**Pneumatic balancer with vacuum panel lifter**

**Who and why**
- Formwork and panel shops move coated panels between stacks, floor and conveyor all day. Two people do it now; one person should manage without carrying the weight.

**The work**
- Payload 40 kg: flat, sealed panels, 12 mm or thicker, from 1.2 × 0.6 m to 2 × 1 m.
- Pick up from the floor and set down on a stack 1.3 m high, at up to 500 mm/s.
- The lifting point reaches every place from 1.1 to 2.2 m from the machine's centre, over 270°.
- At most 70 N by hand to raise or lower at 250 mm/s. The tool stays where it is let go.

**The site**
- Dusty hall, level concrete, no floor anchors. Tipping margin at least 1.3 at full reach.
- Footprint within 1.1 × 1.1 m, height within 3.2 m, mass within 800 kg.
- It arrives by goods lift: no piece longer than 1.8 m.
- Shop air at 0.7 MPa, 400 Nl/min, by a 3/8 inch coupler. No electricity at the station.

**Safety**
- EN 13155: at the vacuum where the warning starts, the grip still holds twice the load.
- If the air fails, the load stays up and held for 60 s, with a warning, and can be let down.
- If the panel is lost, the tool rises no more than 0.2 m.
- No release until the panel is set down.

**Business**
- 80 machines a year. Works cost up to 12,000 EUR.
- We are a handling-equipment builder with sawing, cutting, bending, welding, machining and painting. Suppliers near us cast, forge, extrude, mould, grind and plate, and stock pneumatic and hydraulic parts.

# The design

**What the load asks for**

I estimate the tool at 22 kg. With a 40 kg panel the rope carries 62 × 9.81 = 608 N, say 610 N. This hangs up to 2.5 m out on a machine that may not be bolted down, so tipping and the bending of the pivots size the structure.

**A jib that folds**

A single arm or a trolley beam for 2.2 m is longer than the goods lift allows, and a single arm keeps the rope on one circle. I use two links of 1,350 and 1,150 mm. Their 2.5 m leaves the elbow bent by 57° at 2.2 m, because a nearly straight jib hardly follows a push along itself. The elbow turns ±136°, which brings the rope in to 0.97 m. The swing turns 306°. Rubber-sleeved stops end both.

**Ballast as plain plate**

The deck is 1,000 × 1,000 × 50 mm of S235, 392 kg, on six sawn bars of 25 kg each. With about 75 kg of column it restores 617 × 9.81 × 0.465 m = 2.8 kN m about a line of feet. Against it stand 610 N × 2.035 m and about 0.49 kN m from the two arms, estimated at 32 kg each: 1.7 kN m, a margin of 1.6. A 25 mm deck would give 1.1. Cast ballast needs a pattern and machining; cut plate needs only holes, which suits the cost aim.

**Column and pivots**

From deck to swing joint is 2.0 m, so the column is split. Both sections are sawn from 152.4 × 6.35 mm tube and welded into turned flanges. The sockets are 154.4 mm wide, to take tube that is 1% large. The highest pull, 679 N, bends the column with 2.5 kN m: 24 MPa, and a lean of about 0.18°. Stiffness decides here.

The swing shaft runs in two 32012X tapered bearings 175 mm apart. They take 2.5 / 0.175 = 14 kN each, against a static rating above 100 kN. The hollow shaft sees under 140 MPa, and the 125 × 75 × 4.5 mm inner arm about 90 MPa through the shaft's holes. Both are S355.

The elbow's 50 mm post carries 0.92 kN m at most, or 78 MPa beside its 22 mm bore. Folding reverses this stress, so a 0.6 mm fillet eases the shoulder. The life of both pivots isn't shown yet: their notches and welds need a fatigue sum, and the swing shaft's bearing shoulder, still sharp in the model, needs a fillet too. Housing, shafts and hub are turned. The bearing seats that welding would distort are finished after it.

Nothing drives these axes. Spring-loaded brass plugs, pressed with 1.1 kN, hold them: two on the swing give 2 × 1,100 × 0.15 × 0.030 = 10 N m, one on the elbow gives 4 N m.

**1.5 m of lift from a short cylinder**

A cylinder hung over the tool would need about 1.4 m of body for 1.3 m of lift. On a 1.3 m stack and 0.35 m of tool that stands 3.05 m high, and a 0.1 m arm with a joint at each end of the cylinder takes it past 3.2 m. Inside the outer arm, a two-strand block needs 650 mm of stroke plus a 758 mm cylinder, more than the link's length. Six strands need a 96 mm bore, and the arm is 94 mm wide inside. Four strands fit: 80 mm bore, 375 mm stroke, 1,500 mm of rope.

The rod side has 4,536 mm². At 0.6 MPa and 92.2% efficiency the line pulls 4,536 × 0.6 × 0.922 / 4 = 627 N. At 500 mm/s the cylinder takes about 220 Nl/min, and the ejector 100, within the supply's 400.

The 4 mm rope runs on turned C45 sheaves of 80 mm pitch diameter, twenty times its own. It breaks at about 8 kN, over ten times the highest pull. Cylinder flange, yoke and end cover are milled aluminium. The flange is 5 mm narrower than the tube's inside, for its tolerance and seam. An acetal plate keeps the yoke from turning.

**When air or panel is lost**

Under 0.56 MPa of supply, a sensing valve shuts a check valve at the cylinder port and sounds a whistle. The load stays on trapped air, and a let-down line lowers it without supply.

A lost panel would let air throw the tool upward. The cylinder's rear room is therefore full of oil, which leaves through an excess-flow valve. This shuts at 50 l/min, or 660 mm/s of rope, above the working 500.

**Gripping and letting go**

With no electricity, an ejector on the tool makes the vacuum. Four 150 mm pads stand on a 770 × 320 mm pattern, inside the smallest panel. Counting only the 102 mm recess, each holds 8,171 mm² × 0.06 MPa = 490 N at the warning level of -60 kPa.

The sawn 40 × 40 mm main beam is capped and doubles as the reservoir, which saves a tank. Each pad floats 25 mm on a spring, so an uneven stack still seats all four.

Release needs the lowering button, the release button and a touch-down valve in series. A hanging panel keeps the touch-down valve shut.

The tool turns on a thrust bearing under the rope socket. Its handle slides in milled clamps to trim the tool level.

**Pieces at 80 a year**

Nothing here pays for a die or pattern. Welded end caps, hatch covers, hanger plate and filter bracket are laser-cut; valve shelf and control bar are also bent. Arms, base bars and cross bars are sawn from stock sections. Spindle, socket, axles, bushes and pad hubs are turned, manifolds sawn and drilled. Where a thread must line up with a weld, it is cut afterwards. Cylinder, valves, bearings, rope, pads, tanks and grips are bought.

**Hoses**

One 10 mm tube without a joint runs up the column, through both hollow pivots, to the arm's manifold. It twists instead of needing rotary unions. A coil of three bonded tubes serves the tool: supply, pilot and let-down. The lifting air stays on the arm. The coil allows about one turn of the tool each way.

**Assembly and service**

The platform and column are bolted up first. The inner arm is set in its housing and bolted on, then the outer arm, with cylinder and rope fitted, goes on its post. The tool comes last.

The rope's bare end is reeved through two windows and the open tip, so a new rope goes in with the block in place. Two side hatches give access for grease. Resetting the swing bearings means lifting the jib off, which I accept for a rare job.

**Check against the brief**

- Payload: to be weighed. 627 N carries 40 kg and a tool of 23.9 kg; the estimated 22 kg leaves out the control bar's height lock. The surplus is thin, so the hand helps at full load.
- Speed of 500 mm/s: to be tested. The air flow suffices, but at full load the oil's drag, estimated at 38 N, exceeds the 17 N of surplus, and the hand must add the rest.
- Lift: met, from a 12 mm panel on the floor to a panel top at 1.47 m.
- Zone: met, 0.97 to 2.5 m over 306°. Close in, a wide panel overlaps the deck's corners and cannot go to the floor there; whether any must is still to be asked of the buyer.
- Panel sizes: met, the pads cover 920 × 470 mm.
- Hand force: to be tested, estimated at 60 N at 250 mm/s. The oil adds more at full speed.
- Staying put: to be tested. The elbow's drag has little to spare against sag and a poorly levelled deck: 4 N m against 0.92 kN m holds up to 0.25° of tilt, and the column alone can lean 0.18°. The elbow must get stiffer springs or a second plug.
- Tipping: met by estimate, 1.5 even at the highest pull.
- Footprint: met, 1.0 m square. Height: met, 2.89 m over the oil tank's cap.
- Mass: met by estimate, 617 + 64 + 22 = 703 kg; to be weighed.
- Longest piece: met, the inner arm at 1.47 m.
- Air only: met, about 320 Nl/min.
- Dust: not shown. Lip seals guard both pivots, and filters the supply and the ejector, but the arm is open at fairlead and vent. The sheaves' 6003 bearings must be ordered sealed, and the rope's cleaning interval worked out.
- Grip: met, 1,960 N against 392 N, five times, or 2.5 times if a stiff panel hangs on two pads.
- Air failure, 60 s: to be tested. A leak of 0.2 Nl/min into the beam's 0.94 l costs 21 kPa, so the vacuum must start at -81 kPa. The ejector is bought to reach -85 kPa, and the operator lifts only when the gauge has passed its mark at -81 kPa.
- Lost panel: to be tested, a rise of 0.1 m estimated.
- Release only when set down: met by the series valves; to be proved on each machine.
- Works cost: not costed; the sum against 12,000 EUR is due before any order. Plate ballast, stock sections, the beam as reservoir and the absence of dies and patterns serve it.

One need is missed, a good height for the hands: with a panel on the floor, the grips end about 0.3 m up, and the operator stoops, which hurts the back when done all day. Before release, the control bar with its grips and buttons must lock high for floor work and low for the stack, and change over while the panel hangs, since one lift takes in both. It must be tried with operators at both heights, and the whole tool must then weigh 23.9 kg at most. Still to be worked out are the bar's guide and latch, and the slack of the seven tubes that enter it. The model doesn't have this height lock yet.

design.py (build123d, millimetres) builds the pieces and their assembly, and ends with product, the parts list, where each made piece names the folder of its shop programs. Its other words: bodies: what moves as one, the first standing still; joins: how the copies of a body hold; joints: a tree, each at 0 in the pose drawn; stops: copies that meet at the end of a range; couples: gears, screws, belts and cables; springs: their two ends; cables: drawn only; order: each copy with the way it comes from, and how far; show: about six seconds of the product at work; carries: the load of its use; yearly: how many are made in a year; spec: the ratings, loads, sizes and flows of such a product; drives: what moves each axis; tools: tool points with their payload. Part 1 of 4:

FILE: design.py
"""Column-mounted pneumatic rope balancer with a folding jib and a four-pad vacuum tool for panels."""

import math

from build123d import *


# ---------------------------------------------------------------- axes and pose
INNER_REACH, OUTER_REACH = 1350, 1150  # column to elbow, elbow to rope
SWING_POSE, ELBOW_POSE = -31, -90
STROKE, STRANDS = 375, 4
LIFT_BELOW = 190  # rope that is left to pay out: enough to push the pads home on the thinnest panel that lies on the floor
PAD_TRAVEL = 25

# ---------------------------------------------------------------- fits and threads
WELD_GAP = 0.2  # on the diameter of a tube or shaft in its weld socket
WELD_PROUD = 6  # a pivot shaft stands so far out of the arm, for a 5 mm fillet
CUP_PRESS = 0.04  # bearing seats P7; the cones slide on h6, so that nothing is pressed through the rollers
COARSE = {4: 0.7, 5: 0.8, 6: 1, 8: 1.25, 10: 1.5, 12: 1.75, 16: 2, 20: 2.5}
CLEARANCE = {4: 4.5, 5: 5.5, 6: 6.6, 8: 9, 10: 11, 12: 13.5}  # ISO 273
G18, G14, G38, G12 = (9.73, 0.907), (13.16, 1.337), (16.66, 1.337), (20.96, 1.814)  # ISO 228 ports, which take R fittings with sealant: diameter, pitch
CAP_HEADS = {4: (7, 3), 5: (8.5, 4), 6: (10, 5), 8: (13, 6), 10: (16, 8), 12: (18, 10)}  # ISO 4762: head, key
FINE_20 = (20, 1.5)
RELIEF = 3  # width of the groove that a thread runs out into
X, Y, Z = Vector(1, 0, 0), Vector(0, 1, 0), Vector(0, 0, 1)
SIDES = (-1, 1)
STANDING = (Align.CENTER, Align.CENTER, Align.MIN)
HANGING = (Align.CENTER, Align.CENTER, Align.MAX)

# ---------------------------------------------------------------- platform
DECK, DECK_T, DECK_TOP, DECK_CORNER = 1000, 50, 190, 12  # solid plate, which is also the ballast
BAR_W, BAR_H, BAR_LENGTH, BAR_AT = 80, 50, 796, 440
RIB_AT = 130  # two more bars brace the deck under the column
FOOT_AT, FOOT_THREAD, FOOT_PAD, FOOT_HEIGHT = 465, 20, 60, 175
DECK_UNDER = DECK_TOP - DECK_T

# ---------------------------------------------------------------- column
COLUMN_D, COLUMN_WALL = 152.4, 6.35  # 6 inch tube
COLUMN_JOINT, COLUMN_TOP = 1205, 2212
SOCKET_D, SOCKET_DEPTH, COLUMN_WAY = 154.4, 10, 140  # takes EN 10219 tube that is 1% large; the welding jig centres and squares the flanges
SPIGOT_D, SPIGOT_H, FLANGE_LIP = 153.6, 3, 149  # the spigots enter the column flanges' recesses after welding has drawn them in
BASE_D, BASE_RIM, BASE_HUB_D, BASE_H, BASE_PCD = 280, 16, 172, 25, 230
FLANGE_D, FLANGE_T, FLANGE_PCD = 190, 22, 172
BOLTS, BOLT_OFFSET = 8, 22.5
DOWEL_D, DOWEL_LENGTH, DOWEL_SUNK = 10, 30, 16
LOWER_FROM = DECK_TOP + BASE_H - SOCKET_DEPTH
UPPER_FROM = COLUMN_JOINT + FLANGE_T - SOCKET_DEPTH
LOWER_LENGTH = COLUMN_JOINT - SOCKET_DEPTH - LOWER_FROM
UPPER_LENGTH = COLUMN_TOP - SOCKET_DEPTH - UPPER_FROM
INLET_Z, INLET_ANGLE, MAIN_TUBE_D = 265, 125, 10  # where the supply enters the column
FILTER_Z, FILTER_OUT = 620, 45
BRACKET_W, BRACKET_T, BRACKET_ARM = 60, 4, 75
FILTER_BODY, FILTER_NECK, FILTER_HOLE = 53, 36, 36.5
BRACKET_Z = FILTER_Z + FILTER_BODY / 2

# ---------------------------------------------------------------- swing
HOUSING_RIM, HOUSING_CONE, HOUSING_NECK, HOUSING_BAND, HOUSING_H = 50, 85, 108, 148, 243
BAND_D, HOUSING_BORE, NUT_ROOM_D, NUT_ROOM_H = 120, 85, 136, 32
SWING_BEARING = (60, 95, 23, 17.5)  # 32012X: bore, outside, width, cup width
SWING_SEAL, GREASE_RING_D, GREASE_RING_T = (70, 95, 10), 93, 0.3
SWING_NUT = (60, 2, 80, 11, 1.5, 8)  # KM12 and MB12: thread, pitch, outside, height, washer, tab
SWING_LOW_SEAT, SWING_HIGH_SEAT = 56, 208  # the cups' shoulders in the housing
SHAFT_SPIGOT, SHAFT_NECK, SHAFT_STEP, SHAFT_BORE, SHAFT_END = 58, 50, 105, 22, 14
WINDOW_W, WINDOW_L, WINDOW_SHIFT, TAB_SLOT_DEPTH = 14, 40, 10, 3
STOP_ANGLE, STOP_RADIUS, STOP_D, STOP_BEND = 157.5, 127, 32, 60
STOP_Z, STOP_ROOT, STOP_RISE = 180, 50, 176
SWING_BUMPER_D, SWING_BUMPER_L = 40, 110
DRAG_Z, DRAG_ANGLE, DRAG_SEAT, DRAG_SEAT_D = 164, 40, 57, 37
DRAG_SHANK, DRAG_HEAD_D, DRAG_HEAD_L, DRAG_FLATS = 48, 30, 30, (27, 12)
DRAG_BORE, DRAG_DEPTH, PLUG_L, PLUG_NOSE = 14.2, 40, 20, 3
DISC_D, DISC_BORE, DISC_T, DISC_CONE, DISC_NESTED, DISC_PACKS = 14, 7.2, 0.8, 0.3, 2, 14  # DIN 2093 A14
STACK_L = DISC_PACKS * (DISC_NESTED * DISC_T + DISC_CONE / 2)  # pressed by half their cone, they give 1100 N
DRAG_GAP = PLUG_L + STACK_L - DRAG_DEPTH

# ---------------------------------------------------------------- inner arm and elbow
INNER_W, INNER_H, INNER_WALL, INNER_R = 75, 125, 4.5, 7
INNER_TOP, INNER_TAIL, INNER_NOSE = 2605, 66, 50
CAP_T, CAP_INSET = 4, 3
HAND_HOLE, HAND_HOLE_X = 40, INNER_REACH - 110  # to thread the supply tube
INNER_UNDER = INNER_TOP - INNER_H
ELBOW_BEARING = (50, 72, 15, 12)  # 32910
ELBOW_SEAL = (58, 72, 8)
ELBOW_NUT = (50, 1.5, 70, 11, 1.25, 6)  # KM10 and MB10
POST_SPIGOT, POST_H, POST_FILLET = 52, 177, 0.6  # the fillet under the lower cone is the largest that its corner clears
HUB_D, HUB_H, HUB_BORE, HUB_LIFT = 86, 140, 67, 20
ELBOW_LOW_SEAT, ELBOW_HIGH_SEAT = 25, 127  # lock nut and tab washer stand clear above the hub
HUB_CAP_D, HUB_CAP_T, HUB_CAP_SKIRT, HUB_CAP_ROOM, HUB_CAP_HOLE = 94, 3, 9, (76, 20), 11
CAP_RING, CAP_GROOVE = (83, 2), (83.1, HUB_H - 6.2, HUB_H - 3.5)  # O-ring and its groove in the hub

# ---------------------------------------------------------------- outer arm (x from the elbow, z from its middle)
OUTER_W, OUTER_WALL, OUTER_R = 100, 3, 7
OUTER_Z, OUTER_TAIL, OUTER_END, TAIL_CAP_T = 2700, 48, 1168, 12
OUTER_IN = OUTER_W - 2 * OUTER_WALL
VENT_AT, VENT_D = (785, -30), 16
HATCH_XS, HATCH_L, HATCH_H = (690, 950), 200, 44  # rod and rope are inspected and greased through these openings under the covers
HATCH_COVER, HATCH_SCREWS = (230, 70, 6, 3), (90, 29)
REEVING_X, REEVING_L, REEVING_W = 980, 80, 40  # a window above and one below the yoke's sheaves when the rod is fully out
REEVING_COVER, REEVING_SCREWS, REEVING_PLAY = (110, 52, 6, 5), 47, 0.6
BLOCK_X, BLOCK_L, BLOCK_W, BLOCK_H = 150, 50, 40, 40
PIN_D, PIN_L, PIN_HEAD, PIN_OUT = 20, 165, (28, 5), 22
ELBOW_BUMPER_D, ELBOW_BUMPER_L = 30, 110
FAIRLEAD_D, FAIRLEAD_T, FAIRLEAD_HOLE, FAIRLEAD_BORE, FAIRLEAD_SCREWS = 46, 9, 24, 20, 18
FAIRLEAD_FLARE = 40  # the rope runs free to 9 degrees, and then bends no tighter than on its sheaves

CYLINDER_BORE, CYLINDER_D, ROD_D, PISTON_L = 80, 89, 25, 36
CYLINDER_REAR, REAR_COVER, FRONT_COVER = 48, 32, 40
CYLINDER_BOSS, CYLINDER_BOLTS, PORT_BACK, ROD_OUT = 40, 50, 20, 31
CYLINDER_L = REAR_COVER + PISTON_L + STROKE + FRONT_COVER
CYLINDER_X = CYLINDER_REAR + CYLINDER_L
PORT_HOLE = 30  # in the arm's top, over each of the cylinder's ports
# The hollow section may be 1.4 under its nominal inside (EN 10219), and its seam, laid on top, 1.5 high. Flange and guide plate pass both.
MOUNT_W, MOUNT_T, PLUG_CORNER, KEY_PLAY = OUTER_IN - 5, 16, 6, 0.5
GUIDE_W, GUIDE_T, GUIDE_SCREWS, GUIDE_RELIEF = OUTER_IN - 5, 10, 23, (280, 5)
YOKE_W, YOKE_H, YOKE_WEB, YOKE_AXLE, YOKE_L, YOKE_PILOT = 64, 44, 30, 77, 97, 3
ROPE_D, SHEAVE_PITCH_D, SHEAVE_D, SHEAVE_W, SHEAVE_AT = 4, 80, 88, 12, 7
GROOVE_R, GROOVE_FLANK = 2.2, 20
SHEAVE_BEARING = (17, 35, 10)  # 6003
AXLE_D, AXLE_HEAD, AXLE_WASHER, AXLE_THREAD = 16.97, (26, 5), (30, 17, 3), 25
AXLE_BODY, AXLE_FLATS = 25, (22, 8)
E_CLIP = (12, 23, 1.3)  # DIN 6799: groove, outside, thickness
SPACER_D, SPACER_L, SPACER_BORE, SPACER_NOSE = 22, 6, 17.2, 3
BEARING_OUT = SPACER_L / 2 + SHEAVE_BEARING[2]
YOKE_GAP = 2 * (BEARING_OUT + SPACER_L) + 0.3
TIP_SHIFT = -SHEAVE_AT  # the tip sheaves stand half a pitch aside, so that the rope meets each groove at 4 degrees at most
TIP_SPACER_D, TIP_SPACER_L = AXLE_WASHER[0], OUTER_IN / 2 - BEARING_OUT - TIP_SHIFT
TIP_AXLE_X = OUTER_REACH - SHEAVE_PITCH_D / 2
COVER_T, LUG_W, LUG_L, LUG_GAP, LUG_SCREWS = 12, OUTER_IN - 3, 18, 60, (36, -25)
# The rope comes with one end swaged into an M8 stud, which sets its length at the end cover. The other end is bare and fused to a point:
# it is reeved in place, and then takes a swageless stop in the socket.
ANCHOR_AT, TERMINAL_THREAD, TERMINAL_SHANK, TERMINAL_OUT = (12, -SHEAVE_PITCH_D / 2 + 2), (8, 55), (7.5, 45), 30
TERMINAL_WASHER, TERMINAL_NUT, SLEEVE_D, SLEEVE_L = (16, 8.4, 1.6), (8, 13, 6.8), 14, 40
PISTON_OUT = STROKE - LIFT_BELOW / STRANDS
ROD_END_X = CYLINDER_X + ROD_OUT + PISTON_OUT
YOKE_X = ROD_END_X - YOKE_PILOT
# The rear room is full of oil, which passes the recoil fuse to an open tank on the arm; the tank's level changes by 66 mm over the stroke.
OIL_TANK_X, OIL_TANK, OIL_TANK_WALL, OIL_TANK_SCREWS = 310, (300, 100, 130), 2, (159, 32)
FUSE_BODY, FUSE_NECK, FUSE_OUTLET = (34, 50), (24, 8), 28  # diameter and height over the cylinder; height of the hose's axis
OIL_BORE, OIL_HOSE, HOSE_TAIL, HOSE_TAIL_L, HOSE_CLAMP_W = 15, (27, 19), 19.4, 28, 9

# ---------------------------------------------------------------- valves, all
# Each valve is a body-ported unit that is piped by push-in tubes and held by two M4 screws; it is drawn with its fittings
VALVE_H, FITTING_L, Y_OUTLETS = 25, 18, (-4.6, 4.6)
MANIFOLD_L, MANIFOLD_W, MANIFOLD_SCREWS = 56, 35, (18, 12)
VALVE_W, VALVE_L, VALVE_SCREWS, VALVE_PORTS = 30, 56, (10, 8), 20
INLINE_SCREWS = VALVE_SCREWS[::-1]
BALANCE_W, BALANCE_SCREWS, THROTTLE_L = 50, (19.5, 19.5), 36
REGULATOR_W, REGULATOR_SCREWS = 36, (13, 13)
EJECTOR_L, EJECTOR_W, EJECTOR_SCREWS = 80, 26, (35, 8)
TANK_D, TANK_L, TANK_FOOT, TANK_SCREWS = 52, 190, 3, (103, 20)
TANK_CHECK_L, TANK_TEE_L, ALARM_TANK_Y = 8, 20, 56  # the tool's tank hangs under the shelf
PORT_H, TANK_AXIS = VALVE_H / 2, TANK_D / 2 + 1
VALVE_PLATE_FROM, VALVE_PLATE_TO, VALVE_PLATE_W, VALVE_PLATE_T = 250, 870, 60, 6
MANIFOLD_X, BALANCE_X, TANK_X, SUPPLY_SENSOR_X = 290, 445, 670, 845  # along the outer arm
SHELF_W, SHELF_BACK, SHELF_T, SHELF_TOP = 290, 255, 4, 286  # it lies opposite the handle, so that the tool hangs level
SHELF_LEG, SHELF_NOTCH = 104, (150, 22)
PILOT_ROW, VACUUM_ROW, REAR_ROW = 108, 180, 234  # behind the rope
TOOL_MANIFOLD_X, REGULATOR_X, SELECTOR_X, WARNING_X, MEMORY_X, EJECTOR_X = 95, -10, -85, -125, 38, -70
BLOW_OFF_X, ARMING_X = 45, -80
FEELER_BAR, FEELER_OUT, FEELER_STROKE, FEELER_PRESSED = (40, 6), 22, 12, 4  # the panel presses the touch-down valve at the end of the pads' travel, and further as the vacuum flattens their lips
HOSE_D, HOSE_Y, HOSE_LOOP, HOSE_BEND = 16, 38, 54, 36
CLIP_XS, CLIP_T, CLIP_TAB, TAIL_CLIP_Z = (800, 1090), 1.5, 17, 345

# ---------------------------------------------------------------- coiled hose
COIL_R, COIL_FOOT, COIL_PITCH, COIL_GROWTH, COIL_PHASE = 44, 769, 67, 4.8, -27
SUPPLY_CORE, PILOT_CORE, LET_DOWN_CORE = (8, 0), (4, 6), (4, -6)  # three tubes bonded side by side: diameter, and place across the hose
COIL_FROM, COIL_MIDDLE, COIL_TO, COIL_STEPS = -0.75, 8, 13.75, 4  # turns, and points to a turn

# ---------------------------------------------------------------- swivel and tool (x, y from the rope, z from the floor)
PANEL, PANEL_TOP = (1920, 910, 12), 162
PAD_X, PAD_Y, PAD_D, PAD_H = 385, 160, 150, 20
PAD_HUB_D, PAD_HUB_RIM, PAD_HUB_CONE, PAD_HUB_NECK, PAD_HUB_H, PAD_STUB, PAD_PORT_Z = 56, 22, 38, 26, 52, 14, 11
PAD_SEAL = (26, 21, 1.5)
STEM_D, STEM_ROD, STEM_STUD, STEM_TIP, STEM_FLATS = 17, 14, 21, 30, (14, 10)
BUSH_FLANGE, BUSH_FLATS, BUSH_THREAD, BUSH_D, BUSH_H = (27, 5), 24, 24, 18, 58
CROSS_W, CROSS_T, CROSS_L, CROSS_SCREWS = 32, 10, 360, 27
BEAM_W, BEAM_WALL, BEAM_R, BEAM_L, BEAM_UNDER, BEAM_CAP_T = 40, 3, 5, 820, 357, 3
BEAM_PORT_X, BEAM_FEED_X, BEAM_SENSE_X, GAUGE_X, BOSS_D, BOSS_L = 343, -200, -170, 100, 16, 8
HANGER_T, CLAMP_PLATE_L = 8, 76
HANGER_MIDDLE, HANGER_WAIST, HANGER_PAD = (150, 100), 26, (56, 92)
SWIVEL_BASE, SWIVEL_BASE_H, SWIVEL_D, SWIVEL_H, SWIVEL_PCD = 96, 34, 64, 107, 79
THRUST_BEARING, THRUST_SEAT, SWIVEL_BUSH = (20, 35, 10), 75, (20, 24, 30)  # 51104 and its bush
SPINDLE_D, SPINDLE_HEAD, SPINDLE_IN = 19.93, (32, 10), 30
SOCKET_BODY, SOCKET_NECK, SOCKET_TAPER, SOCKET_H, SOCKET_GAP = 36, 16, (105, 135), 185, 1
SOCKET_SEAT, SOCKET_BOLT_Z, SOCKET_FLARE = 120, 15, (80, 18)  # the bell mouth eases the rope as the tool tilts
HANDLE_D, HANDLE_WALL, HANDLE_X, HANDLE_BACK, HANDLE_FRONT, HANDLE_BEND = 28, 2, 170, 200, -290, 42
CORNER_D, CORNER_SOCKET, CORNER_GAP = 36, 45, 18
TUBE_PLUG_HEAD, TUBE_PLUG_L = 3, 16
CLAMP_W, CLAMP_H, CLAMP_T, CLAMP_GAP, CLAMP_SCREWS, CLAMP_Y = 50, 24, 22, 1, 19, 30
SADDLE_FLOOR, SADDLE_COUNTERBORE = 6, 11.5
BAND_X = -60
CONTROL_L, CONTROL_W, CONTROL_H, CONTROL_T, CONTROL_TOP = 600, 56, 42, 3, 342
GRIP_X, GRIP_POST_D, GRIP_D, GRIP_H = 280, 25, 32, 112
GRIP_BUTTON_AT, RELEASE_AT, BUTTON_HOLE = (-130, -22), (120, -22), 16.5
LOWERING_AT = (-232, 8)  # by the left thumb
LEAD_IN_AT, GROMMET_HOLE, GROMMET_BORE = (45, -24), 22, 16  # where the signal tubes enter the control bar
BUTTON_BODY, BUTTON_DEPTHS, BUTTON_H, GUARD_D, GUARD_H = (26, 24), (24, 34), 21, 28, 20
BEAM_TOP = BEAM_UNDER + BEAM_W
PLATE_TOP = BEAM_TOP + HANGER_T
CROSS_UNDER = BEAM_UNDER - CROSS_T
PAD_HUB_Z = PANEL_TOP + PAD_H + PAD_SEAL[2]
STEM_FOOT = PAD_HUB_Z + PAD_HUB_H
BUSH_TOP = CROSS_UNDER + BUSH_H
HANDLE_Z = PLATE_TOP + CLAMP_H + CLAMP_GAP / 2
CLAMP_TOP = PLATE_TOP + 2 * CLAMP_H + CLAMP_GAP
SOCKET_Z = PLATE_TOP + SWIVEL_H + SOCKET_GAP
THRUST_Z = PLATE_TOP + THRUST_SEAT - THRUST_BEARING[2]
PAD_SPRING = dict(wire=1.8, outer=22, active_coils=18, free_length=115, fitted_length=CROSS_UNDER - BUSH_FLANGE[1] - STEM_FOOT)


# ================================================================ modelling helpers
def half_section(*points):
    """A sketch of (radius, z) corners, to be revolved about Z."""
    with BuildSketch(Plane.XZ) as sketch:
        Polygon(*points, align=None)
    return sketch.sketch


def steps(*rows):
    """Corners of a stepped contour from rows of (diameter, from z, to z)."""
    return [corner for d, z0, z1 in rows for corner in ((d / 2, z0), (d / 2, z1))]


def relief(thread, shoulder, way):
    """The row of a thread's run-out groove, which begins at the shoulder and runs up (1) or down (-1)."""
    d, pitch = thread if isinstance(thread, tuple) else (thread, COARSE[thread])
    return (round(d - 1.5 * pitch, 1), *sorted((shoulder, shoulder + way * RELIEF)))


def rims(part, *circles):
    """The circular edges about Z with these (diameter, z)."""
    return [e for e in part.edges().filter_by(GeomType.CIRCLE) for d, z in circles if abs(2 * e.radius - d) < 1e-4 and (e.arc_center - Z * z).length < 1e-4]


def around(d, count, start=0):
    return [Vector(d / 2, 0).rotate(Axis.Z, start + k * 360 / count) for k in range(count)]


def grid(x, y):
    return [Vector(i * x, j * y) for i in SIDES for j in SIDES]


def diagonal(x, y):
    return [Vector(i * x, i * y) for i in SIDES]


def aim(at, way, x=None):
    """The place at a point whose Z runs along way."""
    return Plane(Vector(at), x_dir=x, z_dir=way).location


def hole(at, along, d, depth, **more):
    return dict(at=tuple(Vector(at)), along=tuple(Vector(along)), d=d, depth=depth, **more)


def tapped(at, along, thread, depth, drilled=None):
    """A threaded hole; thread is a coarse size or (diameter, pitch). It is drilled three pitches deeper."""
    d, pitch = thread if isinstance(thread, tuple) else (thread, COARSE[thread])
    return hole(at, along, round(d - pitch + 0.001, 1), drilled or depth + 3 * pitch, tap=d, tap_depth=depth, pitch=pitch)


def reamed(at, along, d, depth):
    return hole(at, along, round(d - 0.2, 1) if d < 13 else math.floor(2 * d - 0.1) / 2, depth, ream=d)


def counterbored(at, along, screw, through, d, depth):
    return [hole(at, along, CLEARANCE[screw], through + 0.5), hole(at, along, d, depth, angle=180)]


def drill(holes):
    """Cuts these holes, with their drill points, from the piece that is being built."""
    for h in holes:
        r = h.get("ream", h["d"]) / 2
        thread = steps((h["tap"], 0, h["tap_depth"])) + [(r, h["tap_depth"])] if "tap" in h else [(r, 0)]
        point = h["depth"] + h["d"] / 2 / math.tan(math.radians(h.get("angle", 118) / 2))
        cutter = Solid.revolve(half_section((0, 0), *thread, (r, h["depth"]), (0, point)).face(), 360, Axis.Z)
        add(aim(h["at"], h["along"]) * cutter, mode=Mode.SUBTRACT)


def peg(at, along, d, length, mode=Mode.ADD):
    """A round boss, or a flat-bottomed bore, on the piece that is being built."""
    with Locations(aim(at, along)):
        Cylinder(d / 2, length, align=STANDING, mode=mode)


def spanner_flats(across, low, high):
    """Cuts two flats, square to Y, on the piece that is being built."""
    with Locations(*[(0, j * across, low) for j in SIDES]):
        Box(2 * across, across, high - low, align=STANDING, mode=Mode.SUBTRACT)


def flare(d, z, way, radius, length):
    """Opens a bore about Z like a trumpet, from z upward (1) or downward (-1), on the piece that is being built."""
    with BuildSketch(Plane.XZ) as room:
        with Locations((0, z + way * length / 2)):
            Rectangle(d, length, align=(Align.MIN, Align.CENTER))
        with Locations((d / 2 + radius, z)):
            Circle(radius, mode=Mode.SUBTRACT)
    revolve(room.sketch, Axis.Z, mode=Mode.SUBTRACT)


def make_tube(d, bore, length):
    with BuildPart() as tube:
        with BuildSketch():
            Circle(d / 2)
            Circle(bore / 2, mode=Mode.SUBTRACT)
        extrude(amount=length)
    return tube.part


def box_section(w, h, wall, r, x):
    with BuildSketch(Plane.YZ.offset(x)) as section:
        RectangleRounded(w, h, r)
        RectangleRounded(w - 2 * wall, h - 2 * wall, r - wall, mode=Mode.SUBTRACT)
    return section.sketch


def channel_section(plane, w, h, t):
    """A bent U that opens downward, its top face at 0; the inside radius is the thickness."""
    with BuildSketch(plane) as section:
        with Locations((0, -h)):
            RectangleRounded(w, 2 * h, 2 * t)
            RectangleRounded(w - 2 * t, 2 * (h - t), t, mode=Mode.SUBTRACT)
            Rectangle(w, h, align=(Align.CENTER, Align.MAX), mode=Mode.SUBTRACT)
    return section.sketch


def make_plate(w, h, r, t):
    with BuildPart() as plate:
        with BuildSketch():
            RectangleRounded(w, h, r)
        extrude(amount=t)
    return plate.part


# ================================================================ platform and column
FEET = grid(FOOT_AT, FOOT_AT)
BASE_BOLTS, BASE_DOWELS = around(BASE_PCD, BOLTS, BOLT_OFFSET), around(BASE_PCD, 2)
FLANGE_BOLTS = around(FLANGE_PCD, BOLTS, BOLT_OFFSET)
DECK_HOLES = [
    *[tapped(p + Z * DECK_T, -Z, 12, 28) for p in BASE_BOLTS],
    *[reamed(p + Z * DECK_T, -Z, DOWEL_D - 0.03, DOWEL_SUNK + 3) for p in BASE_DOWELS],
    *[tapped(p + Z * DECK_T, -Z, FOOT_THREAD, DECK_T + 6) for p in FEET],
]


def make_deck_plate():
    with BuildPart() as deck:
        with BuildSketch():
            RectangleRounded(DECK, DECK, DECK_CORNER)
        extrude(amount=DECK_T)
        drill(DECK_HOLES)
    return deck.part


def make_base_bar():
    with BuildPart() as bar:
        Box(BAR_LENGTH, BAR_W, BAR_H)
    return bar.part


BASE_HOLES = [
    *[hole(p + Z * BASE_RIM, -Z, CLEARANCE[12], BASE_RIM + 2) for p in BASE_BOLTS],
    *[hole(p + Z * BASE_RIM, -Z, DOWEL_D + 0.4, BASE_RIM + 2) for p in BASE_DOWELS],
]


def make_foot_flange():
    seat = BASE_H - SOCKET_DEPTH
    with BuildPart() as flange:
        flare = [(BASE_HUB_D / 2 + BASE_H - BASE_RIM, BASE_RIM), (BASE_HUB_D / 2, BASE_H)]
        revolve(half_section(*steps((BASE_D, 0, BASE_RIM)), *flare, *steps((SOCKET_D, BASE_H, seat), (COLUMN_WAY, seat, 0))), Axis.Z)
        chamfer(rims(flange, (BASE_D, BASE_RIM)), 2)
        chamfer(rims(flange, (BASE_D, 0), (SOCKET_D, BASE_H), (COLUMN_WAY, 0)), 1)
        drill(BASE_HOLES)
    return flange.part


COLUMN_FLANGE_HOLES = [hole(p + Z * FLANGE_T, -Z, CLEARANCE[10], FLANGE_T + 2) for p in FLANGE_BOLTS]


def make_column_flange():
    """It is welded on both sides: its lip, which sits on the tube's end, all round from inside, and its underside by eight fillets,
    5 mm by 36 long, midway between the screw heads, which lie close to the tube."""
    seat, recess = FLANGE_T - SOCKET_DEPTH, FLANGE_T - SPIGOT_H - 0.5
    with BuildPart() as flange:
        revolve(half_section(*steps((FLANGE_D, 0, FLANGE_T), (SOCKET_D, FLANGE_T, recess), (FLANGE_LIP, recess, seat), (SOCKET_D, seat, 0))), Axis.Z)
        chamfer(rims(flange, *[(d, z) for d in (FLANGE_D, SOCKET_D) for z in (0, FLANGE_T)]), 0.8)
        drill(COLUMN_FLANGE_HOLES)
    return flange.part


SOCKET_FLANGE_HOLES = [tapped(p + Z * FLANGE_T, -Z, 10, FLANGE_T + 3) for p in FLANGE_BOLTS]


def make_socket_flange():
    seat = FLANGE_T - SOCKET_DEPTH
    with BuildPart() as flange:
        revolve(half_section(*steps((SPIGOT_D, -SPIGOT_H, 0), (FLANGE_D, 0, FLANGE_T), (SOCKET_D, FLANGE_T, seat), (COLUMN_WAY, seat, -SPIGOT_H))), Axis.Z)
        chamfer(rims(flange, (FLANGE_D, FLANGE_T)), 2)
        chamfer(rims(flange, (SPIGOT_D, -SPIGOT_H), (FLANGE_D, 0), (SOCKET_D, FLANGE_T)), 0.8)
        drill(SOCKET_FLANGE_HOLES)
    return flange.part


INLET_WAY = X.rotate(Axis.Z, INLET_ANGLE)
LOWER_COLUMN_HOLES = [tapped(INLET_WAY * (COLUMN_D / 2) + Z * (INLET_Z - LOWER_FROM), -INLET_WAY, FINE_20, 12)]


def make_lower_column():
    with BuildPart() as column:
        add(make_tube(COLUMN_D, COLUMN_D - 2 * COLUMN_WALL, LOWER_LENGTH))
        drill(LOWER_COLUMN_HOLES)
    return column.part


def make_upper_column():
    return make_tube(COLUMN_D, COLUMN_D - 2 * COLUMN_WALL, UPPER_LENGTH)


def make_filter_bracket():
    """A lug that is cut to the column's curve; its origin lies on the column's axis."""
    with BuildPart() as bracket:
        with BuildSketch():
            RectangleRounded(BRACKET_W, COLUMN_D / 2 + BRACKET_ARM, 10, align=(Align.CENTER, Align.MIN))
            Circle(COLUMN_D / 2, mode=Mode.SUBTRACT)
            with Locations((0, COLUMN_D / 2 + FILTER_OUT)):
                Circle(FILTER_HOLE / 2, mode=Mode.SUBTRACT)
        extrude(amount=BRACKET_T)
    return bracket.part


# ================================================================ swing joint
DRAG_WAYS, HOUSING_SEAT = around(2, 2, DRAG_ANGLE), SWING_BEARING[1] - CUP_PRESS
HOUSING_HOLES = [
    *[tapped(p, Z, 10, 22) for p in around(FLANGE_PCD, BOLTS, BOLT_OFFSET - STOP_ANGLE)],
    *[tapped(way * (BAND_D / 2) + Z * DRAG_Z, -way, FINE_20, 24) for way in DRAG_WAYS],
]


def make_swing_housing():
    seat = HOUSING_SEAT
    outside = steps((SPIGOT_D, -SPIGOT_H, 0), (FLANGE_D, 0, HOUSING_RIM), (HOUSING_NECK, HOUSING_CONE, HOUSING_BAND), (BAND_D, HOUSING_BAND, HOUSING_H))
    inside = steps((seat, HOUSING_H, SWING_HIGH_SEAT), (HOUSING_BORE, SWING_HIGH_SEAT, SWING_LOW_SEAT), (seat, SWING_LOW_SEAT, NUT_ROOM_H), (NUT_ROOM_D, NUT_ROOM_H, -SPIGOT_H))
    with BuildPart() as housing:
        revolve(half_section(*outside, *inside), Axis.Z)
        fillet(rims(housing, (FLANGE_D, HOUSING_RIM), (HOUSING_NECK, HOUSING_CONE)), 20)
        chamfer(rims(housing, (BAND_D, HOUSING_H)), 4)
        chamfer(rims(housing, (SPIGOT_D, -SPIGOT_H), (FLANGE_D, 0), (seat, HOUSING_H), (seat, NUT_ROOM_H), (NUT_ROOM_D, -SPIGOT_H)), 0.8)
        peg((STOP_ROOT, 0, STOP_Z), X, STOP_D + WELD_GAP, BAND_D, Mode.SUBTRACT)
        for way in DRAG_WAYS:
            peg(way * DRAG_SEAT + Z * DRAG_Z, way, DRAG_SEAT_D, BAND_D, Mode.SUBTRACT)
        drill(HOUSING_HOLES)
    return housing.part


def make_stop_post():
    with BuildPart() as post:
        with BuildLine(Plane.XZ) as path:
            FilletPolyline((0, 0), (STOP_RADIUS - STOP_ROOT, 0), (STOP_RADIUS - STOP_ROOT, STOP_RISE), radius=STOP_BEND)
        with BuildSketch(Plane.YZ):
            Circle(STOP_D / 2)
        sweep(path=path.line)
    return post.part


def make_swing_bumper():
    return make_tube(SWING_BUMPER_D, STOP_D, SWING_BUMPER_L)


def make_drag_screw():
    top = DRAG_SHANK + DRAG_HEAD_L
    with BuildPart() as screw:
        revolve(half_section(*steps((FINE_20[0], 0, DRAG_SHANK - RELIEF), relief(FINE_20, DRAG_SHANK, -1), (DRAG_HEAD_D, DRAG_SHANK, top)), (0, top), (0, DRAG_DEPTH), *steps((DRAG_BORE, DRAG_DEPTH, 0))), Axis.Z)
        chamfer(rims(screw, (DRAG_HEAD_D, top)), 2)
        chamfer(rims(screw, (FINE_20[0], 0), (DRAG_HEAD_D, DRAG_SHANK)), 1)
        spanner_flats(DRAG_FLATS[0], top - DRAG_FLATS[1], top)
    return screw.part


def make_drag_plug():
    """It runs in the bearings' grease; its narrow nose beds in within 0.4 mm."""
    d = DRAG_BORE - 0.2
    with BuildPart() as plug:
        Cylinder(d / 2, PLUG_L, align=STANDING)
        chamfer(rims(plug, (d, 0)), PLUG_NOSE)
        chamfer(rims(plug, (d, PLUG_L)), 0.5)
    return plug.part


def pivot_slots(side, window_z, end_z, nut, d):
    """Cuts a pivot shaft's hose window and, at its threaded end, the slot for the washer's tab."""
    with BuildSketch(Plane.YZ) as window:
        with Locations((0, window_z)):
            SlotOverall(WINDOW_L, WINDOW_W, rotation=90)
    extrude(window.sketch, side * d, mode=Mode.SUBTRACT)
    with BuildSketch(Plane.YZ.offset(side * (nut[0] / 2 - TAB_SLOT_DEPTH))) as slot:
        with Locations((0, end_z)):
            SlotOverall(2 * tab_slot(nut)[0], tab_slot(nut)[1], rotation=90)
    extrude(slot.sketch, side * d, mode=Mode.SUBTRACT)


def tab_slot(nut):
    """Its length and width."""
    return nut[3] + 14, nut[5] + 0.4


SHAFT_SHOULDER = COLUMN_TOP + SWING_HIGH_SEAT + SWING_BEARING[2] - INNER_UNDER
SHAFT_FOOT = COLUMN_TOP + SHAFT_END - INNER_UNDER
SHAFT_TOP = INNER_H + WELD_PROUD
SHAFT_WINDOW_Z = INNER_H / 2 - WINDOW_SHIFT
SHAFT_THREAD = SWING_LOW_SEAT - SWING_BEARING[2] - SHAFT_END + 2


def make_swing_shaft():
    seat, collar = SWING_BEARING[0], SWING_SEAL[0]
    with BuildPart() as shaft:
        outside = steps((seat, SHAFT_FOOT, SHAFT_SHOULDER), (collar, SHAFT_SHOULDER, 0), (SHAFT_SPIGOT, 0, SHAFT_STEP), (SHAFT_NECK, SHAFT_STEP, SHAFT_TOP))
        revolve(half_section(*outside, *steps((SHAFT_BORE, SHAFT_TOP, SHAFT_FOOT))), Axis.Z)
        chamfer(rims(shaft, (seat, SHAFT_FOOT), (SHAFT_SPIGOT, SHAFT_STEP)), 1.5)
        chamfer(rims(shaft, (collar, SHAFT_SHOULDER), (SHAFT_NECK, SHAFT_TOP), (SHAFT_BORE, SHAFT_FOOT), (SHAFT_BORE, SHAFT_TOP)), 1)
        pivot_slots(1, SHAFT_WINDOW_Z, SHAFT_FOOT, SWING_NUT, collar)
    return shaft.part


# ================================================================ inner arm and elbow
INNER_TOP_BORES = [(0, SHAFT_NECK + WELD_GAP), (HAND_HOLE_X, HAND_HOLE), (INNER_REACH, POST_SPIGOT + WELD_GAP)]
INNER_BOTTOM_BORES = [(0, SHAFT_SPIGOT + WELD_GAP), (INNER_REACH, POST_SPIGOT + WELD_GAP)]


def make_inner_arm():
    with BuildPart() as arm:
        extrude(box_section(INNER_W, INNER_H, INNER_WALL, INNER_R, -INNER_TAIL), INNER_TAIL + INNER_REACH + INNER_NOSE)
        for way, bores in ((Z, INNER_TOP_BORES), (-Z, INNER_BOTTOM_BORES)):
            for x, d in bores:
                peg((x, 0), way, d, INNER_H, Mode.SUBTRACT)
    return arm.part


def make_inner_arm_cap():
    return make_plate(INNER_W - 2 * CAP_INSET, INNER_H - 2 * CAP_INSET, INNER_R - CAP_INSET, CAP_T)


POST_SHOULDER = HUB_LIFT + ELBOW_LOW_SEAT - ELBOW_BEARING[2]
POST_FOOT = -INNER_H - WELD_PROUD
POST_WINDOW_Z = -INNER_H / 2 + WINDOW_SHIFT
POST_THREAD = POST_H - HUB_LIFT - ELBOW_HIGH_SEAT - ELBOW_BEARING[2] + 2


def make_elbow_post():
    seat, collar = ELBOW_BEARING[0], ELBOW_SEAL[0]
    with BuildPart() as post:
        revolve(half_section(*steps((POST_SPIGOT, POST_FOOT, 0), (collar, 0, POST_SHOULDER), (seat, POST_SHOULDER, POST_H), (SHAFT_BORE, POST_H, POST_FOOT))), Axis.Z)
        fillet(rims(post, (seat, POST_SHOULDER)), POST_FILLET)
        chamfer(rims(post, (seat, POST_H)), 1.5)
        chamfer(rims(post, (collar, POST_SHOULDER), (POST_SPIGOT, POST_FOOT), (SHAFT_BORE, POST_H), (SHAFT_BORE, POST_FOOT)), 1)
        pivot_slots(-1, POST_WINDOW_Z, POST_H, ELBOW_NUT, collar)
    return post.part


HUB_Z, HUB_SEAT = INNER_TOP + HUB_LIFT - OUTER_Z, ELBOW_BEARING[1] - CUP_PRESS
HUB_HOLES = [tapped((-HUB_D / 2, 0, -HUB_Z), X, FINE_20, 16)]


def make_elbow_hub():
    with BuildPart() as hub:
        outside = steps((HUB_D, 0, CAP_GROOVE[1]), CAP_GROOVE, (HUB_D, CAP_GROOVE[2], HUB_H))
        revolve(half_section(*outside, *steps((HUB_SEAT, HUB_H, ELBOW_HIGH_SEAT), (HUB_BORE, ELBOW_HIGH_SEAT, ELBOW_LOW_SEAT), (HUB_SEAT, ELBOW_LOW_SEAT, 0))), Axis.Z)
        chamfer(rims(hub, *[(d, z) for d in (HUB_D, HUB_SEAT) for z in (0, HUB_H)]), 0.8)
        drill(HUB_HOLES)
    return hub.part


def make_hub_cap():
    """A cup over the lock nut; it sits on the hub's rim, and the O-ring holds its skirt."""
    skirt, (room, ceiling) = HUB_D + 0.3, HUB_CAP_ROOM
    top = ceiling + HUB_CAP_T
    with BuildPart() as cap:
        revolve(half_section(*steps((HUB_CAP_D, -HUB_CAP_SKIRT, top), (HUB_CAP_HOLE, top, ceiling), (room, ceiling, 0), (skirt, 0, -HUB_CAP_SKIRT))), Axis.Z)
        chamfer(rims(cap, (skirt, -HUB_CAP_SKIRT), (HUB_CAP_D, top), (HUB_CAP_HOLE, top)), 1)
    return cap.part


# ================================================================ outer arm
SKIN = OUTER_W / 2
FACES = around(2, 4)
MOUNT_WAYS = [Y, Z, -Y, -Z]
MOUNT_X = CYLINDER_X + MOUNT_T / 2
LOCK_X, FUSE_X = CYLINDER_X - PORT_BACK, CYLINDER_REAR + PORT_BACK
ROPE_AT = Vector(OUTER_REACH, TIP_SHIFT - SHEAVE_AT)
BLOCK_Z = BLOCK_H / 2 - SKIN
FAIRLEAD_SEATS = [Y * (j * FAIRLEAD_SCREWS) for j in SIDES]
COVER_KEYS = [*[(Z, Y * (j * LUG_SCREWS[0])) for j in SIDES], *[(Y * j, Z * LUG_SCREWS[1]) for j in SIDES]]  # the wall that each lies in, and where
COVER_KEY_X = OUTER_END - LUG_L / 2
HATCH_SEATS = [Vector(i * HATCH_SCREWS[0], j * HATCH_SCREWS[1]) for i in (-1, 0, 1) for j in SIDES]
HATCHES = [aim((x, SKIN), Y, X) for x in HATCH_XS]
REEVING_WINDOWS = [aim((REEVING_X, 0, k * SKIN), Z * k, X) for k in SIDES]
REEVING_SEATS = [X * (i * REEVING_SCREWS) for i in SIDES]
OIL_TANK_SEATS = [p + (OIL_TANK_X, 0, SKIN) for p in grid(*OIL_TANK_SCREWS)]
CLIP_SEATS = [Vector(x, HOSE_Y - CLIP_TAB, SKIN) for x in CLIP_XS]
OUTER_TOP_BORES = [(0, 0, HUB_D + WELD_GAP), (FUSE_X, 0, PORT_HOLE), (LOCK_X, 0, PORT_HOLE)]
OUTER_BOTTOM_BORES = [(0, 0, HUB_D + WELD_GAP), (*VENT_AT, VENT_D), (ROPE_AT.X, ROPE_AT.Y, FAIRLEAD_HOLE)]
# The heads of the mount and end cover screws lie in the walls as keys; the rope's pull always keeps them to one side.
OUTER_ARM_HOLES = [
    reamed((TIP_AXLE_X, -SKIN, 0), Y, SHEAVE_BEARING[0], OUTER_W + 3),
    reamed((TIP_AXLE_X, -SKIN, 0), Y, AXLE_BODY, OUTER_WALL + 3),
    *[hole(X * MOUNT_X + way * SKIN, -way, CAP_HEADS[8][0] + KEY_PLAY, OUTER_WALL + 2) for way in MOUNT_WAYS],
    *[hole(X * COVER_KEY_X + way * SKIN + aside, -way, CAP_HEADS[5][0] + KEY_PLAY, OUTER_WALL + 2) for way, aside in COVER_KEYS],
    *[tapped(ROPE_AT + p - Z * SKIN, Z, 4, OUTER_WALL + 2) for p in FAIRLEAD_SEATS],
    *[tapped((hatch * Pos(p)).position, -Y, 4, OUTER_WALL + 2) for hatch in HATCHES for p in HATCH_SEATS],
    *[tapped(p + (REEVING_X, 0, k * SKIN), Z * -k, 4, OUTER_WALL + 2) for k in SIDES for p in REEVING_SEATS],
    *[tapped(p, -Z, 4, OUTER_WALL + 2) for p in CLIP_SEATS + OIL_TANK_SEATS],
]


def make_outer_arm():
    with BuildPart() as arm:
        extrude(box_section(OUTER_W, OUTER_W, OUTER_WALL, OUTER_R, -OUTER_TAIL), OUTER_TAIL + OUTER_END)
        for way, bores in ((Z, OUTER_TOP_BORES), (-Z, OUTER_BOTTOM_BORES)):
            for x, y, d in bores:
                peg((x, y), way, d, SKIN, Mode.SUBTRACT)
        for places, size in ((HATCHES, (HATCH_L, HATCH_H)), (REEVING_WINDOWS, (REEVING_L, REEVING_W))):
            for place in places:
                with BuildSketch(Plane(place)):
                    SlotOverall(*size)
                extrude(amount=-OUTER_WALL, mode=Mode.SUBTRACT)
        drill(OUTER_ARM_HOLES)
    return arm.part


def make_hatch_cover():
    with BuildPart() as cover:
        add(make_plate(*HATCH_COVER))
        with Locations(*HATCH_SEATS):
            Hole(CLEARANCE[4] / 2)
    return cover.part


REEVING_COVER_HOLES = [hole(p + Z * REEVING_COVER[3], -Z, CLEARANCE[4], REEVING_COVER[3] + 1) for p in REEVING_SEATS]


def make_reeving_cover():
    """Its plug fills the window flush with the tube's inside, which keeps a slack rope in its grooves."""
    with BuildPart() as cover:
        with BuildSketch():
            SlotOverall(REEVING_L - REEVING_PLAY, REEVING_W - REEVING_PLAY)
        extrude(amount=-OUTER_WALL)
        add(make_plate(*REEVING_COVER))
        drill(REEVING_COVER_HOLES)
    return cover.part


TAIL_CAP_HOLES = [tapped(Z * 0, Z, FINE_20, TAIL_CAP_T + 3)]


def make_tail_cap():
    """It is tapped in line with the hub, and gives the drag screw's nut a flat seat."""
    with BuildPart() as cap:
        add(make_plate(OUTER_W - OUTER_WALL, OUTER_W - OUTER_WALL, OUTER_R - OUTER_WALL / 2, TAIL_CAP_T))
        drill(TAIL_CAP_HOLES)
    return cap.part


FAIRLEAD_HOLES = [hole(p - Z * FAIRLEAD_T, Z, CLEARANCE[4], FAIRLEAD_T + 1) for p in FAIRLEAD_SEATS]


def make_fairlead():
    spigot = FAIRLEAD_HOLE - 0.2
    with BuildPart() as fairlead:
        revolve(half_section(*steps((FAIRLEAD_D, -FAIRLEAD_T, 0), (spigot, 0, OUTER_WALL), (FAIRLEAD_BORE, OUTER_WALL, -FAIRLEAD_T))), Axis.Z)
        flare(FAIRLEAD_BORE, 0, -1, FAIRLEAD_FLARE, FAIRLEAD_T)
        chamfer(rims(fairlead, (FAIRLEAD_D, -FAIRLEAD_T), (spigot, OUTER_WALL), (FAIRLEAD_BORE, OUTER_WALL)), 0.5)
        drill(FAIRLEAD_HOLES)
    return fairlead.part


STOP_BLOCK_HOLES = [reamed((0, PIN_OUT, BLOCK_H / 2), -Z, PIN_D, BLOCK_H + 3)]


def make_stop_block():
    with BuildPart() as block:
        Box(BLOCK_L, BLOCK_W, BLOCK_H, align=(Align.CENTER, Align.MIN, Align.CENTER))
        drill(STOP_BLOCK_HOLES)
    return block.part


def make_stop_pin():
    """It is pressed in from above, and its head keeps it from ever falling out."""
    d, t = PIN_HEAD
    with BuildPart() as pin:
        revolve(half_section((0, -PIN_L), *steps((PIN_D - 0.1, -PIN_L, -BLOCK_H - 3), (PIN_D + 0.05, -BLOCK_H, 0), (d, 0, t)), (0, t)), Axis.Z)
        chamfer(rims(pin, (PIN_D - 0.1, -PIN_L), (d, t)), 1)
    return pin.part


def make_elbow_bumper():
    return make_tube(ELBOW_BUMPER_D, PIN_D, ELBOW_BUMPER_L)


# ================================================================ pulley block
def tube_plug(w):
    """A square that clears the corners inside the outer arm."""
    with BuildSketch() as square:
        RectangleRounded(w, w, PLUG_CORNER)
    return square.sketch


CYLINDER_SCREWS = grid(CYLINDER_BOLTS / 2, CYLINDER_BOLTS / 2)
MOUNT_COUNTERBORE, MOUNT_PILOT = (18, 10.5), CYLINDER_BOSS + 0.2
CYLINDER_FLANGE_HOLES = [h for p in CYLINDER_SCREWS for h in counterbored(p + Z * MOUNT_T, -Z, 10, MOUNT_T, *MOUNT_COUNTERBORE)]
MOUNT_HOLES = [tapped(way * (MOUNT_W / 2) + Z * (MOUNT_T / 2), -way, 8, 16) for way in FACES]


def make_cylinder_flange():
    with BuildPart() as flange:
        extrude(tube_plug(MOUNT_W), MOUNT_T)
        Hole(MOUNT_PILOT / 2)
        drill(CYLINDER_FLANGE_HOLES + MOUNT_HOLES)
    return flange.part


GUIDE_COUNTERBORE, GUIDE_BORE = (10, 5.5), ROD_D + 1
GUIDE_HOLES = [h for i in SIDES for h in counterbored((i * GUIDE_SCREWS, 0, GUIDE_T), -Z, 5, GUIDE_T, *GUIDE_COUNTERBORE)]

def make_guide_plate():
    """The rod carries the yoke; this plate only keeps it from turning. The rope twists it until its corners ride on the tube,
    so its sides are hollowed from corner to corner, for the tube's seam and the screws' tips."""
    d, depth = GUIDE_RELIEF
    with BuildPart() as guide:
        extrude(tube_plug(GUIDE_W), GUIDE_T)
        with PolarLocations((GUIDE_W + d) / 2 - depth, 4):
            Hole(d / 2)
        Hole(GUIDE_BORE / 2)
        drill(GUIDE_HOLES)
    return guide.part


YOKE_COUNTERBORE, YOKE_PILOT_D = (20, 13), ROD_D + 0.2
YOKE_HOLES = [
    hole((0, 0, 0), X, CLEARANCE[12], YOKE_WEB),
    hole((YOKE_WEB, 0, 0), -X, *YOKE_COUNTERBORE, angle=180),
    *[tapped((0, j * GUIDE_SCREWS, 0), X, 5, 14) for j in SIDES],
]
YOKE_AXLE_HOLE = [reamed((YOKE_AXLE, YOKE_W / 2, 0), -Y, SHEAVE_BEARING[0], YOKE_W + 3)]


def make_yoke():
    with BuildPart() as yoke:
        with BuildSketch() as plan:
            RectangleRounded(YOKE_L, YOKE_W, 3, align=(Align.MIN, Align.CENTER))
            with Locations((YOKE_WEB, 0)):
                RectangleRounded(YOKE_L, YOKE_GAP, 6.5, align=(Align.MIN, Align.CENTER), mode=Mode.SUBTRACT)
        extrude(amount=YOKE_H / 2, both=True)
        peg((0, 0, 0), X, YOKE_PILOT_D, YOKE_PILOT, Mode.SUBTRACT)
        drill(YOKE_HOLES + YOKE_AXLE_HOLE)
    return yoke.part


SHEAVE_SEAT = SHEAVE_BEARING[1] - 0.02  # N7, for an outer ring that turns


def make_sheave():
    side, root = SHEAVE_W / 2, (SHEAVE_PITCH_D - ROPE_D) / 2
    shoulder = side - SHEAVE_BEARING[2]
    apex = root + GROOVE_R - GROOVE_R / math.sin(math.radians(GROOVE_FLANK))
    mouth = (SHEAVE_D / 2 - apex) * math.tan(math.radians(GROOVE_FLANK))
    with BuildPart() as sheave:
        rim = [(SHEAVE_D / 2, -side), (SHEAVE_D / 2, -mouth), (apex, 0), (SHEAVE_D / 2, mouth), (SHEAVE_D / 2, side)]
        revolve(half_section(*rim, *steps((SHEAVE_SEAT, side, shoulder), (SHEAVE_BEARING[1] - 4, shoulder, -side))), Axis.Z)
        fillet(rims(sheave, (2 * apex, 0)), GROOVE_R)
        chamfer(rims(sheave, (SHEAVE_D, side), (SHEAVE_D, -side), (SHEAVE_SEAT, side)), 0.5)
    return sheave.part


CLIP_GROOVE = (E_CLIP[0], YOKE_W + 0.1, YOKE_W + E_CLIP[2] + 0.15)
YOKE_AXLE_L = YOKE_W + 5.5


def make_yoke_axle():
    with BuildPart() as axle:
        outside = steps((AXLE_HEAD[0], -AXLE_HEAD[1], 0), (AXLE_D, 0, CLIP_GROOVE[1]), CLIP_GROOVE, (AXLE_D, CLIP_GROOVE[2], YOKE_AXLE_L))
        revolve(half_section((0, -AXLE_HEAD[1]), *outside, (0, YOKE_AXLE_L)), Axis.Z)
        chamfer(rims(axle, (AXLE_HEAD[0], -AXLE_HEAD[1]), (AXLE_D, YOKE_AXLE_L)), 1)
    return axle.part


TIP_SHOULDER, TIP_SHANK, TIP_AXLE_L = SKIN + TIP_SHIFT - BEARING_OUT, OUTER_W + AXLE_WASHER[2] / 2, OUTER_W + AXLE_THREAD


def make_tip_axle():
    """The nut clamps the inner rings, the spacers and one wall against its shoulder; its body floats in the other wall."""
    body, end = AXLE_BODY - 0.05, -AXLE_FLATS[1] - 1
    with BuildPart() as axle:
        shoulder = steps((body, end, TIP_SHOULDER - SPACER_NOSE), (SPACER_D, TIP_SHOULDER - SPACER_NOSE, TIP_SHOULDER))
        shank = steps((AXLE_D, TIP_SHOULDER, TIP_SHANK), relief(16, TIP_SHANK, 1), (16, TIP_SHANK + RELIEF, TIP_AXLE_L))
        revolve(half_section((0, end), *shoulder, *shank, (0, TIP_AXLE_L)), Axis.Z)
        chamfer(rims(axle, (16, TIP_AXLE_L)), 1.4)
        chamfer(rims(axle, (body, end), (body, TIP_SHOULDER - SPACER_NOSE)), 1)
        spanner_flats(AXLE_FLATS[0], end, end + AXLE_FLATS[1])
    return axle.part


def make_sheave_spacer():
    with BuildPart() as spacer:
        add(make_tube(SPACER_D, SPACER_BORE, SPACER_L))
        chamfer(spacer.edges().filter_by(GeomType.CIRCLE), 0.3)
    return spacer.part


def make_tip_spacer():
    """Its nose bears on the inner ring; its body backs the arm's wall under the washer."""
    with BuildPart() as spacer:
        revolve(half_section(*steps((SPACER_D, 0, SPACER_NOSE), (TIP_SPACER_D, SPACER_NOSE, TIP_SPACER_L), (SPACER_BORE, TIP_SPACER_L, 0))), Axis.Z)
        chamfer(rims(spacer, (SPACER_D, 0), (TIP_SPACER_D, TIP_SPACER_L), (SPACER_BORE, 0), (SPACER_BORE, TIP_SPACER_L)), 0.3)
    return spacer.part


COIL_CLIP_AT = (HOSE_Y - CLIP_TAB, 0)
END_COVER_HOLES = [
    hole((*ANCHOR_AT, COVER_T), -Z, CLEARANCE[TERMINAL_THREAD[0]], COVER_T + 2),
    tapped((*COIL_CLIP_AT, COVER_T), -Z, 4, COVER_T + 2),
]
LUG_HOLES = [tapped(Vector(way.Y, way.Z) * (LUG_W / 2) + (aside.Y, aside.Z, -LUG_L / 2), (-way.Y, -way.Z), 5, 10) for way, aside in COVER_KEYS]


def make_end_cover():
    """Closes the tip and anchors the rope, whose pull presses it on the tube's end."""
    with BuildPart() as cover:
        extrude(tube_plug(LUG_W), -LUG_L)
        Box(LUG_GAP, OUTER_W, LUG_L, align=HANGING, mode=Mode.SUBTRACT)
        add(make_plate(OUTER_W, OUTER_W, OUTER_R, COVER_T))
        drill(END_COVER_HOLES + LUG_HOLES)
    return cover.part


# ================================================================ supply manifold and valve mounts
MANIFOLD_PORTS = {"in": (-X, MANIFOLD_L / 2), "out": (X, MANIFOLD_L / 2), "left": (Y, MANIFOLD_W / 2), "right": (-Y, MANIFOLD_W / 2)}
MANIFOLD_HOLES = [
    *[tapped(way * reach + Z * PORT_H, -way, G18, 9, reach) for way, reach in MANIFOLD_PORTS.values()],
    *[hole(p + Z * VALVE_H, -Z, CLEARANCE[4], VALVE_H + 1) for p in diagonal(*MANIFOLD_SCREWS)],
]


def make_supply_manifold():
    """Four G1/8 ports that meet in the middle."""
    with BuildPart() as manifold:
        Box(MANIFOLD_L, MANIFOLD_W, VALVE_H, align=STANDING)
        drill(MANIFOLD_HOLES)
    return manifold.part


def screw_seats(*units):
    """Where these units, each a place and its screw pattern, are screwed down."""
    return [(place * Pos(p)).position for place, screws in units for p in diagonal(*screws)]


ON_PLATE = {name: Pos(x, 0) for name, x in (("manifold", MANIFOLD_X), ("balance", BALANCE_X), ("tank", TANK_X), ("sensor", SUPPLY_SENSOR_X))}
PLATE_SEATS = screw_seats((ON_PLATE["manifold"], MANIFOLD_SCREWS), (ON_PLATE["balance"], BALANCE_SCREWS), (ON_PLATE["sensor"], VALVE_SCREWS))
TANK_SEATS = screw_seats((ON_PLATE["tank"], TANK_SCREWS))
VALVE_PLATE_HOLES = [*[tapped(p, -Z, 4, VALVE_PLATE_T + 2) for p in PLATE_SEATS + TANK_SEATS], hole(X * MOUNT_X, -Z, 16, VALVE_PLATE_T + 2)]


def make_valve_plate():
    """Its outer face is z = 0. It keeps the valves' screws out of the arm; the large hole clears a mount screw."""
    with BuildPart() as plate:
        with Locations((VALVE_PLATE_FROM, 0)):
            Box(VALVE_PLATE_TO - VALVE_PLATE_FROM, VALVE_PLATE_W, VALVE_PLATE_T, align=(Align.MIN, Align.CENTER, Align.MAX))
        drill(VALVE_PLATE_HOLES)
    return plate.part


ON_SHELF = {
    "manifold": Pos(TOOL_MANIFOLD_X, PILOT_ROW) * Rot(0, 0, 90),
    "load": Pos(REGULATOR_X, PILOT_ROW + VALVE_PORTS),
    "preset": Pos(REGULATOR_X, PILOT_ROW - VALVE_PORTS),
    "selector": Pos(SELECTOR_X, PILOT_ROW),
    "warning": Pos(WARNING_X, PILOT_ROW),
    "memory": Pos(MEMORY_X, VACUUM_ROW),
    "ejector": Pos(EJECTOR_X, VACUUM_ROW),
    "blow-off": Pos(BLOW_OFF_X, REAR_ROW),
    "arming": Pos(ARMING_X, REAR_ROW),
}
UNDER_SHELF = Pos(0, ALARM_TANK_Y, -SHELF_T) * Rot(0, 180, 0)
SHELF_SEATS = screw_seats(*zip(ON_SHELF.values(), [MANIFOLD_SCREWS, *[REGULATOR_SCREWS] * 2, *[VALVE_SCREWS] * 3, EJECTOR_SCREWS, *[INLINE_SCREWS] * 2]))
ALARM_TANK_SEATS = screw_seats((UNDER_SHELF, TANK_SCREWS))
TAIL_CLIP_AT = Vector(TOOL_MANIFOLD_X + CLIP_TAB, BEAM_W / 2 + SHELF_T, TAIL_CLIP_Z - SHELF_TOP)
SHELF_HOLES = [*[tapped(p, -Z, 4, SHELF_T + 2) for p in SHELF_SEATS], *[tapped(p, Z, 4, SHELF_T + 2) for p in ALARM_TANK_SEATS], tapped(TAIL_CLIP_AT, -Y, 4, SHELF_T + 2)]


def make_valve_shelf():
    """An angle whose top face is z = 0. Its leg lies against the beam's back, and the tubes pass through its notch."""
    front, (notch, sill) = BEAM_W / 2, SHELF_NOTCH
    with BuildPart() as shelf:
        with BuildSketch(Plane.YZ) as section:
            Polygon((front, SHELF_LEG), (front, -SHELF_T), (SHELF_BACK, -SHELF_T), (SHELF_BACK, 0), (front + SHELF_T, 0), (front + SHELF_T, SHELF_LEG), align=None)
            for corner, radius in (((front, -SHELF_T), 2 * SHELF_T), ((front + SHELF_T, 0), SHELF_T)):
                fillet(section.vertices().sort_by_distance(corner)[0], radius)
        extrude(amount=SHELF_W / 2, both=True)
        fillet(shelf.edges().filter_by(Axis.Z).group_by(Axis.Y)[-1], 2 * SHELF_T)
        with BuildSketch(Plane.XZ):
            with Locations((0, sill)):
                RectangleRounded(notch, SHELF_LEG, 2 * SHELF_T, align=(Align.CENTER, Align.MIN))
        extrude(amount=-SHELF_BACK, mode=Mode.SUBTRACT)
        drill(SHELF_HOLES)
    return shelf.part


FEELER_Z = PANEL_TOP + PAD_TRAVEL - FEELER_PRESSED + FEELER_OUT + VALVE_L / 2
FEELER_SEATS = diagonal(*VALVE_SCREWS)
FEELER_BRACKET_HOLES = [tapped(p, -Z, 4, FEELER_BAR[1] + 2) for p in FEELER_SEATS]
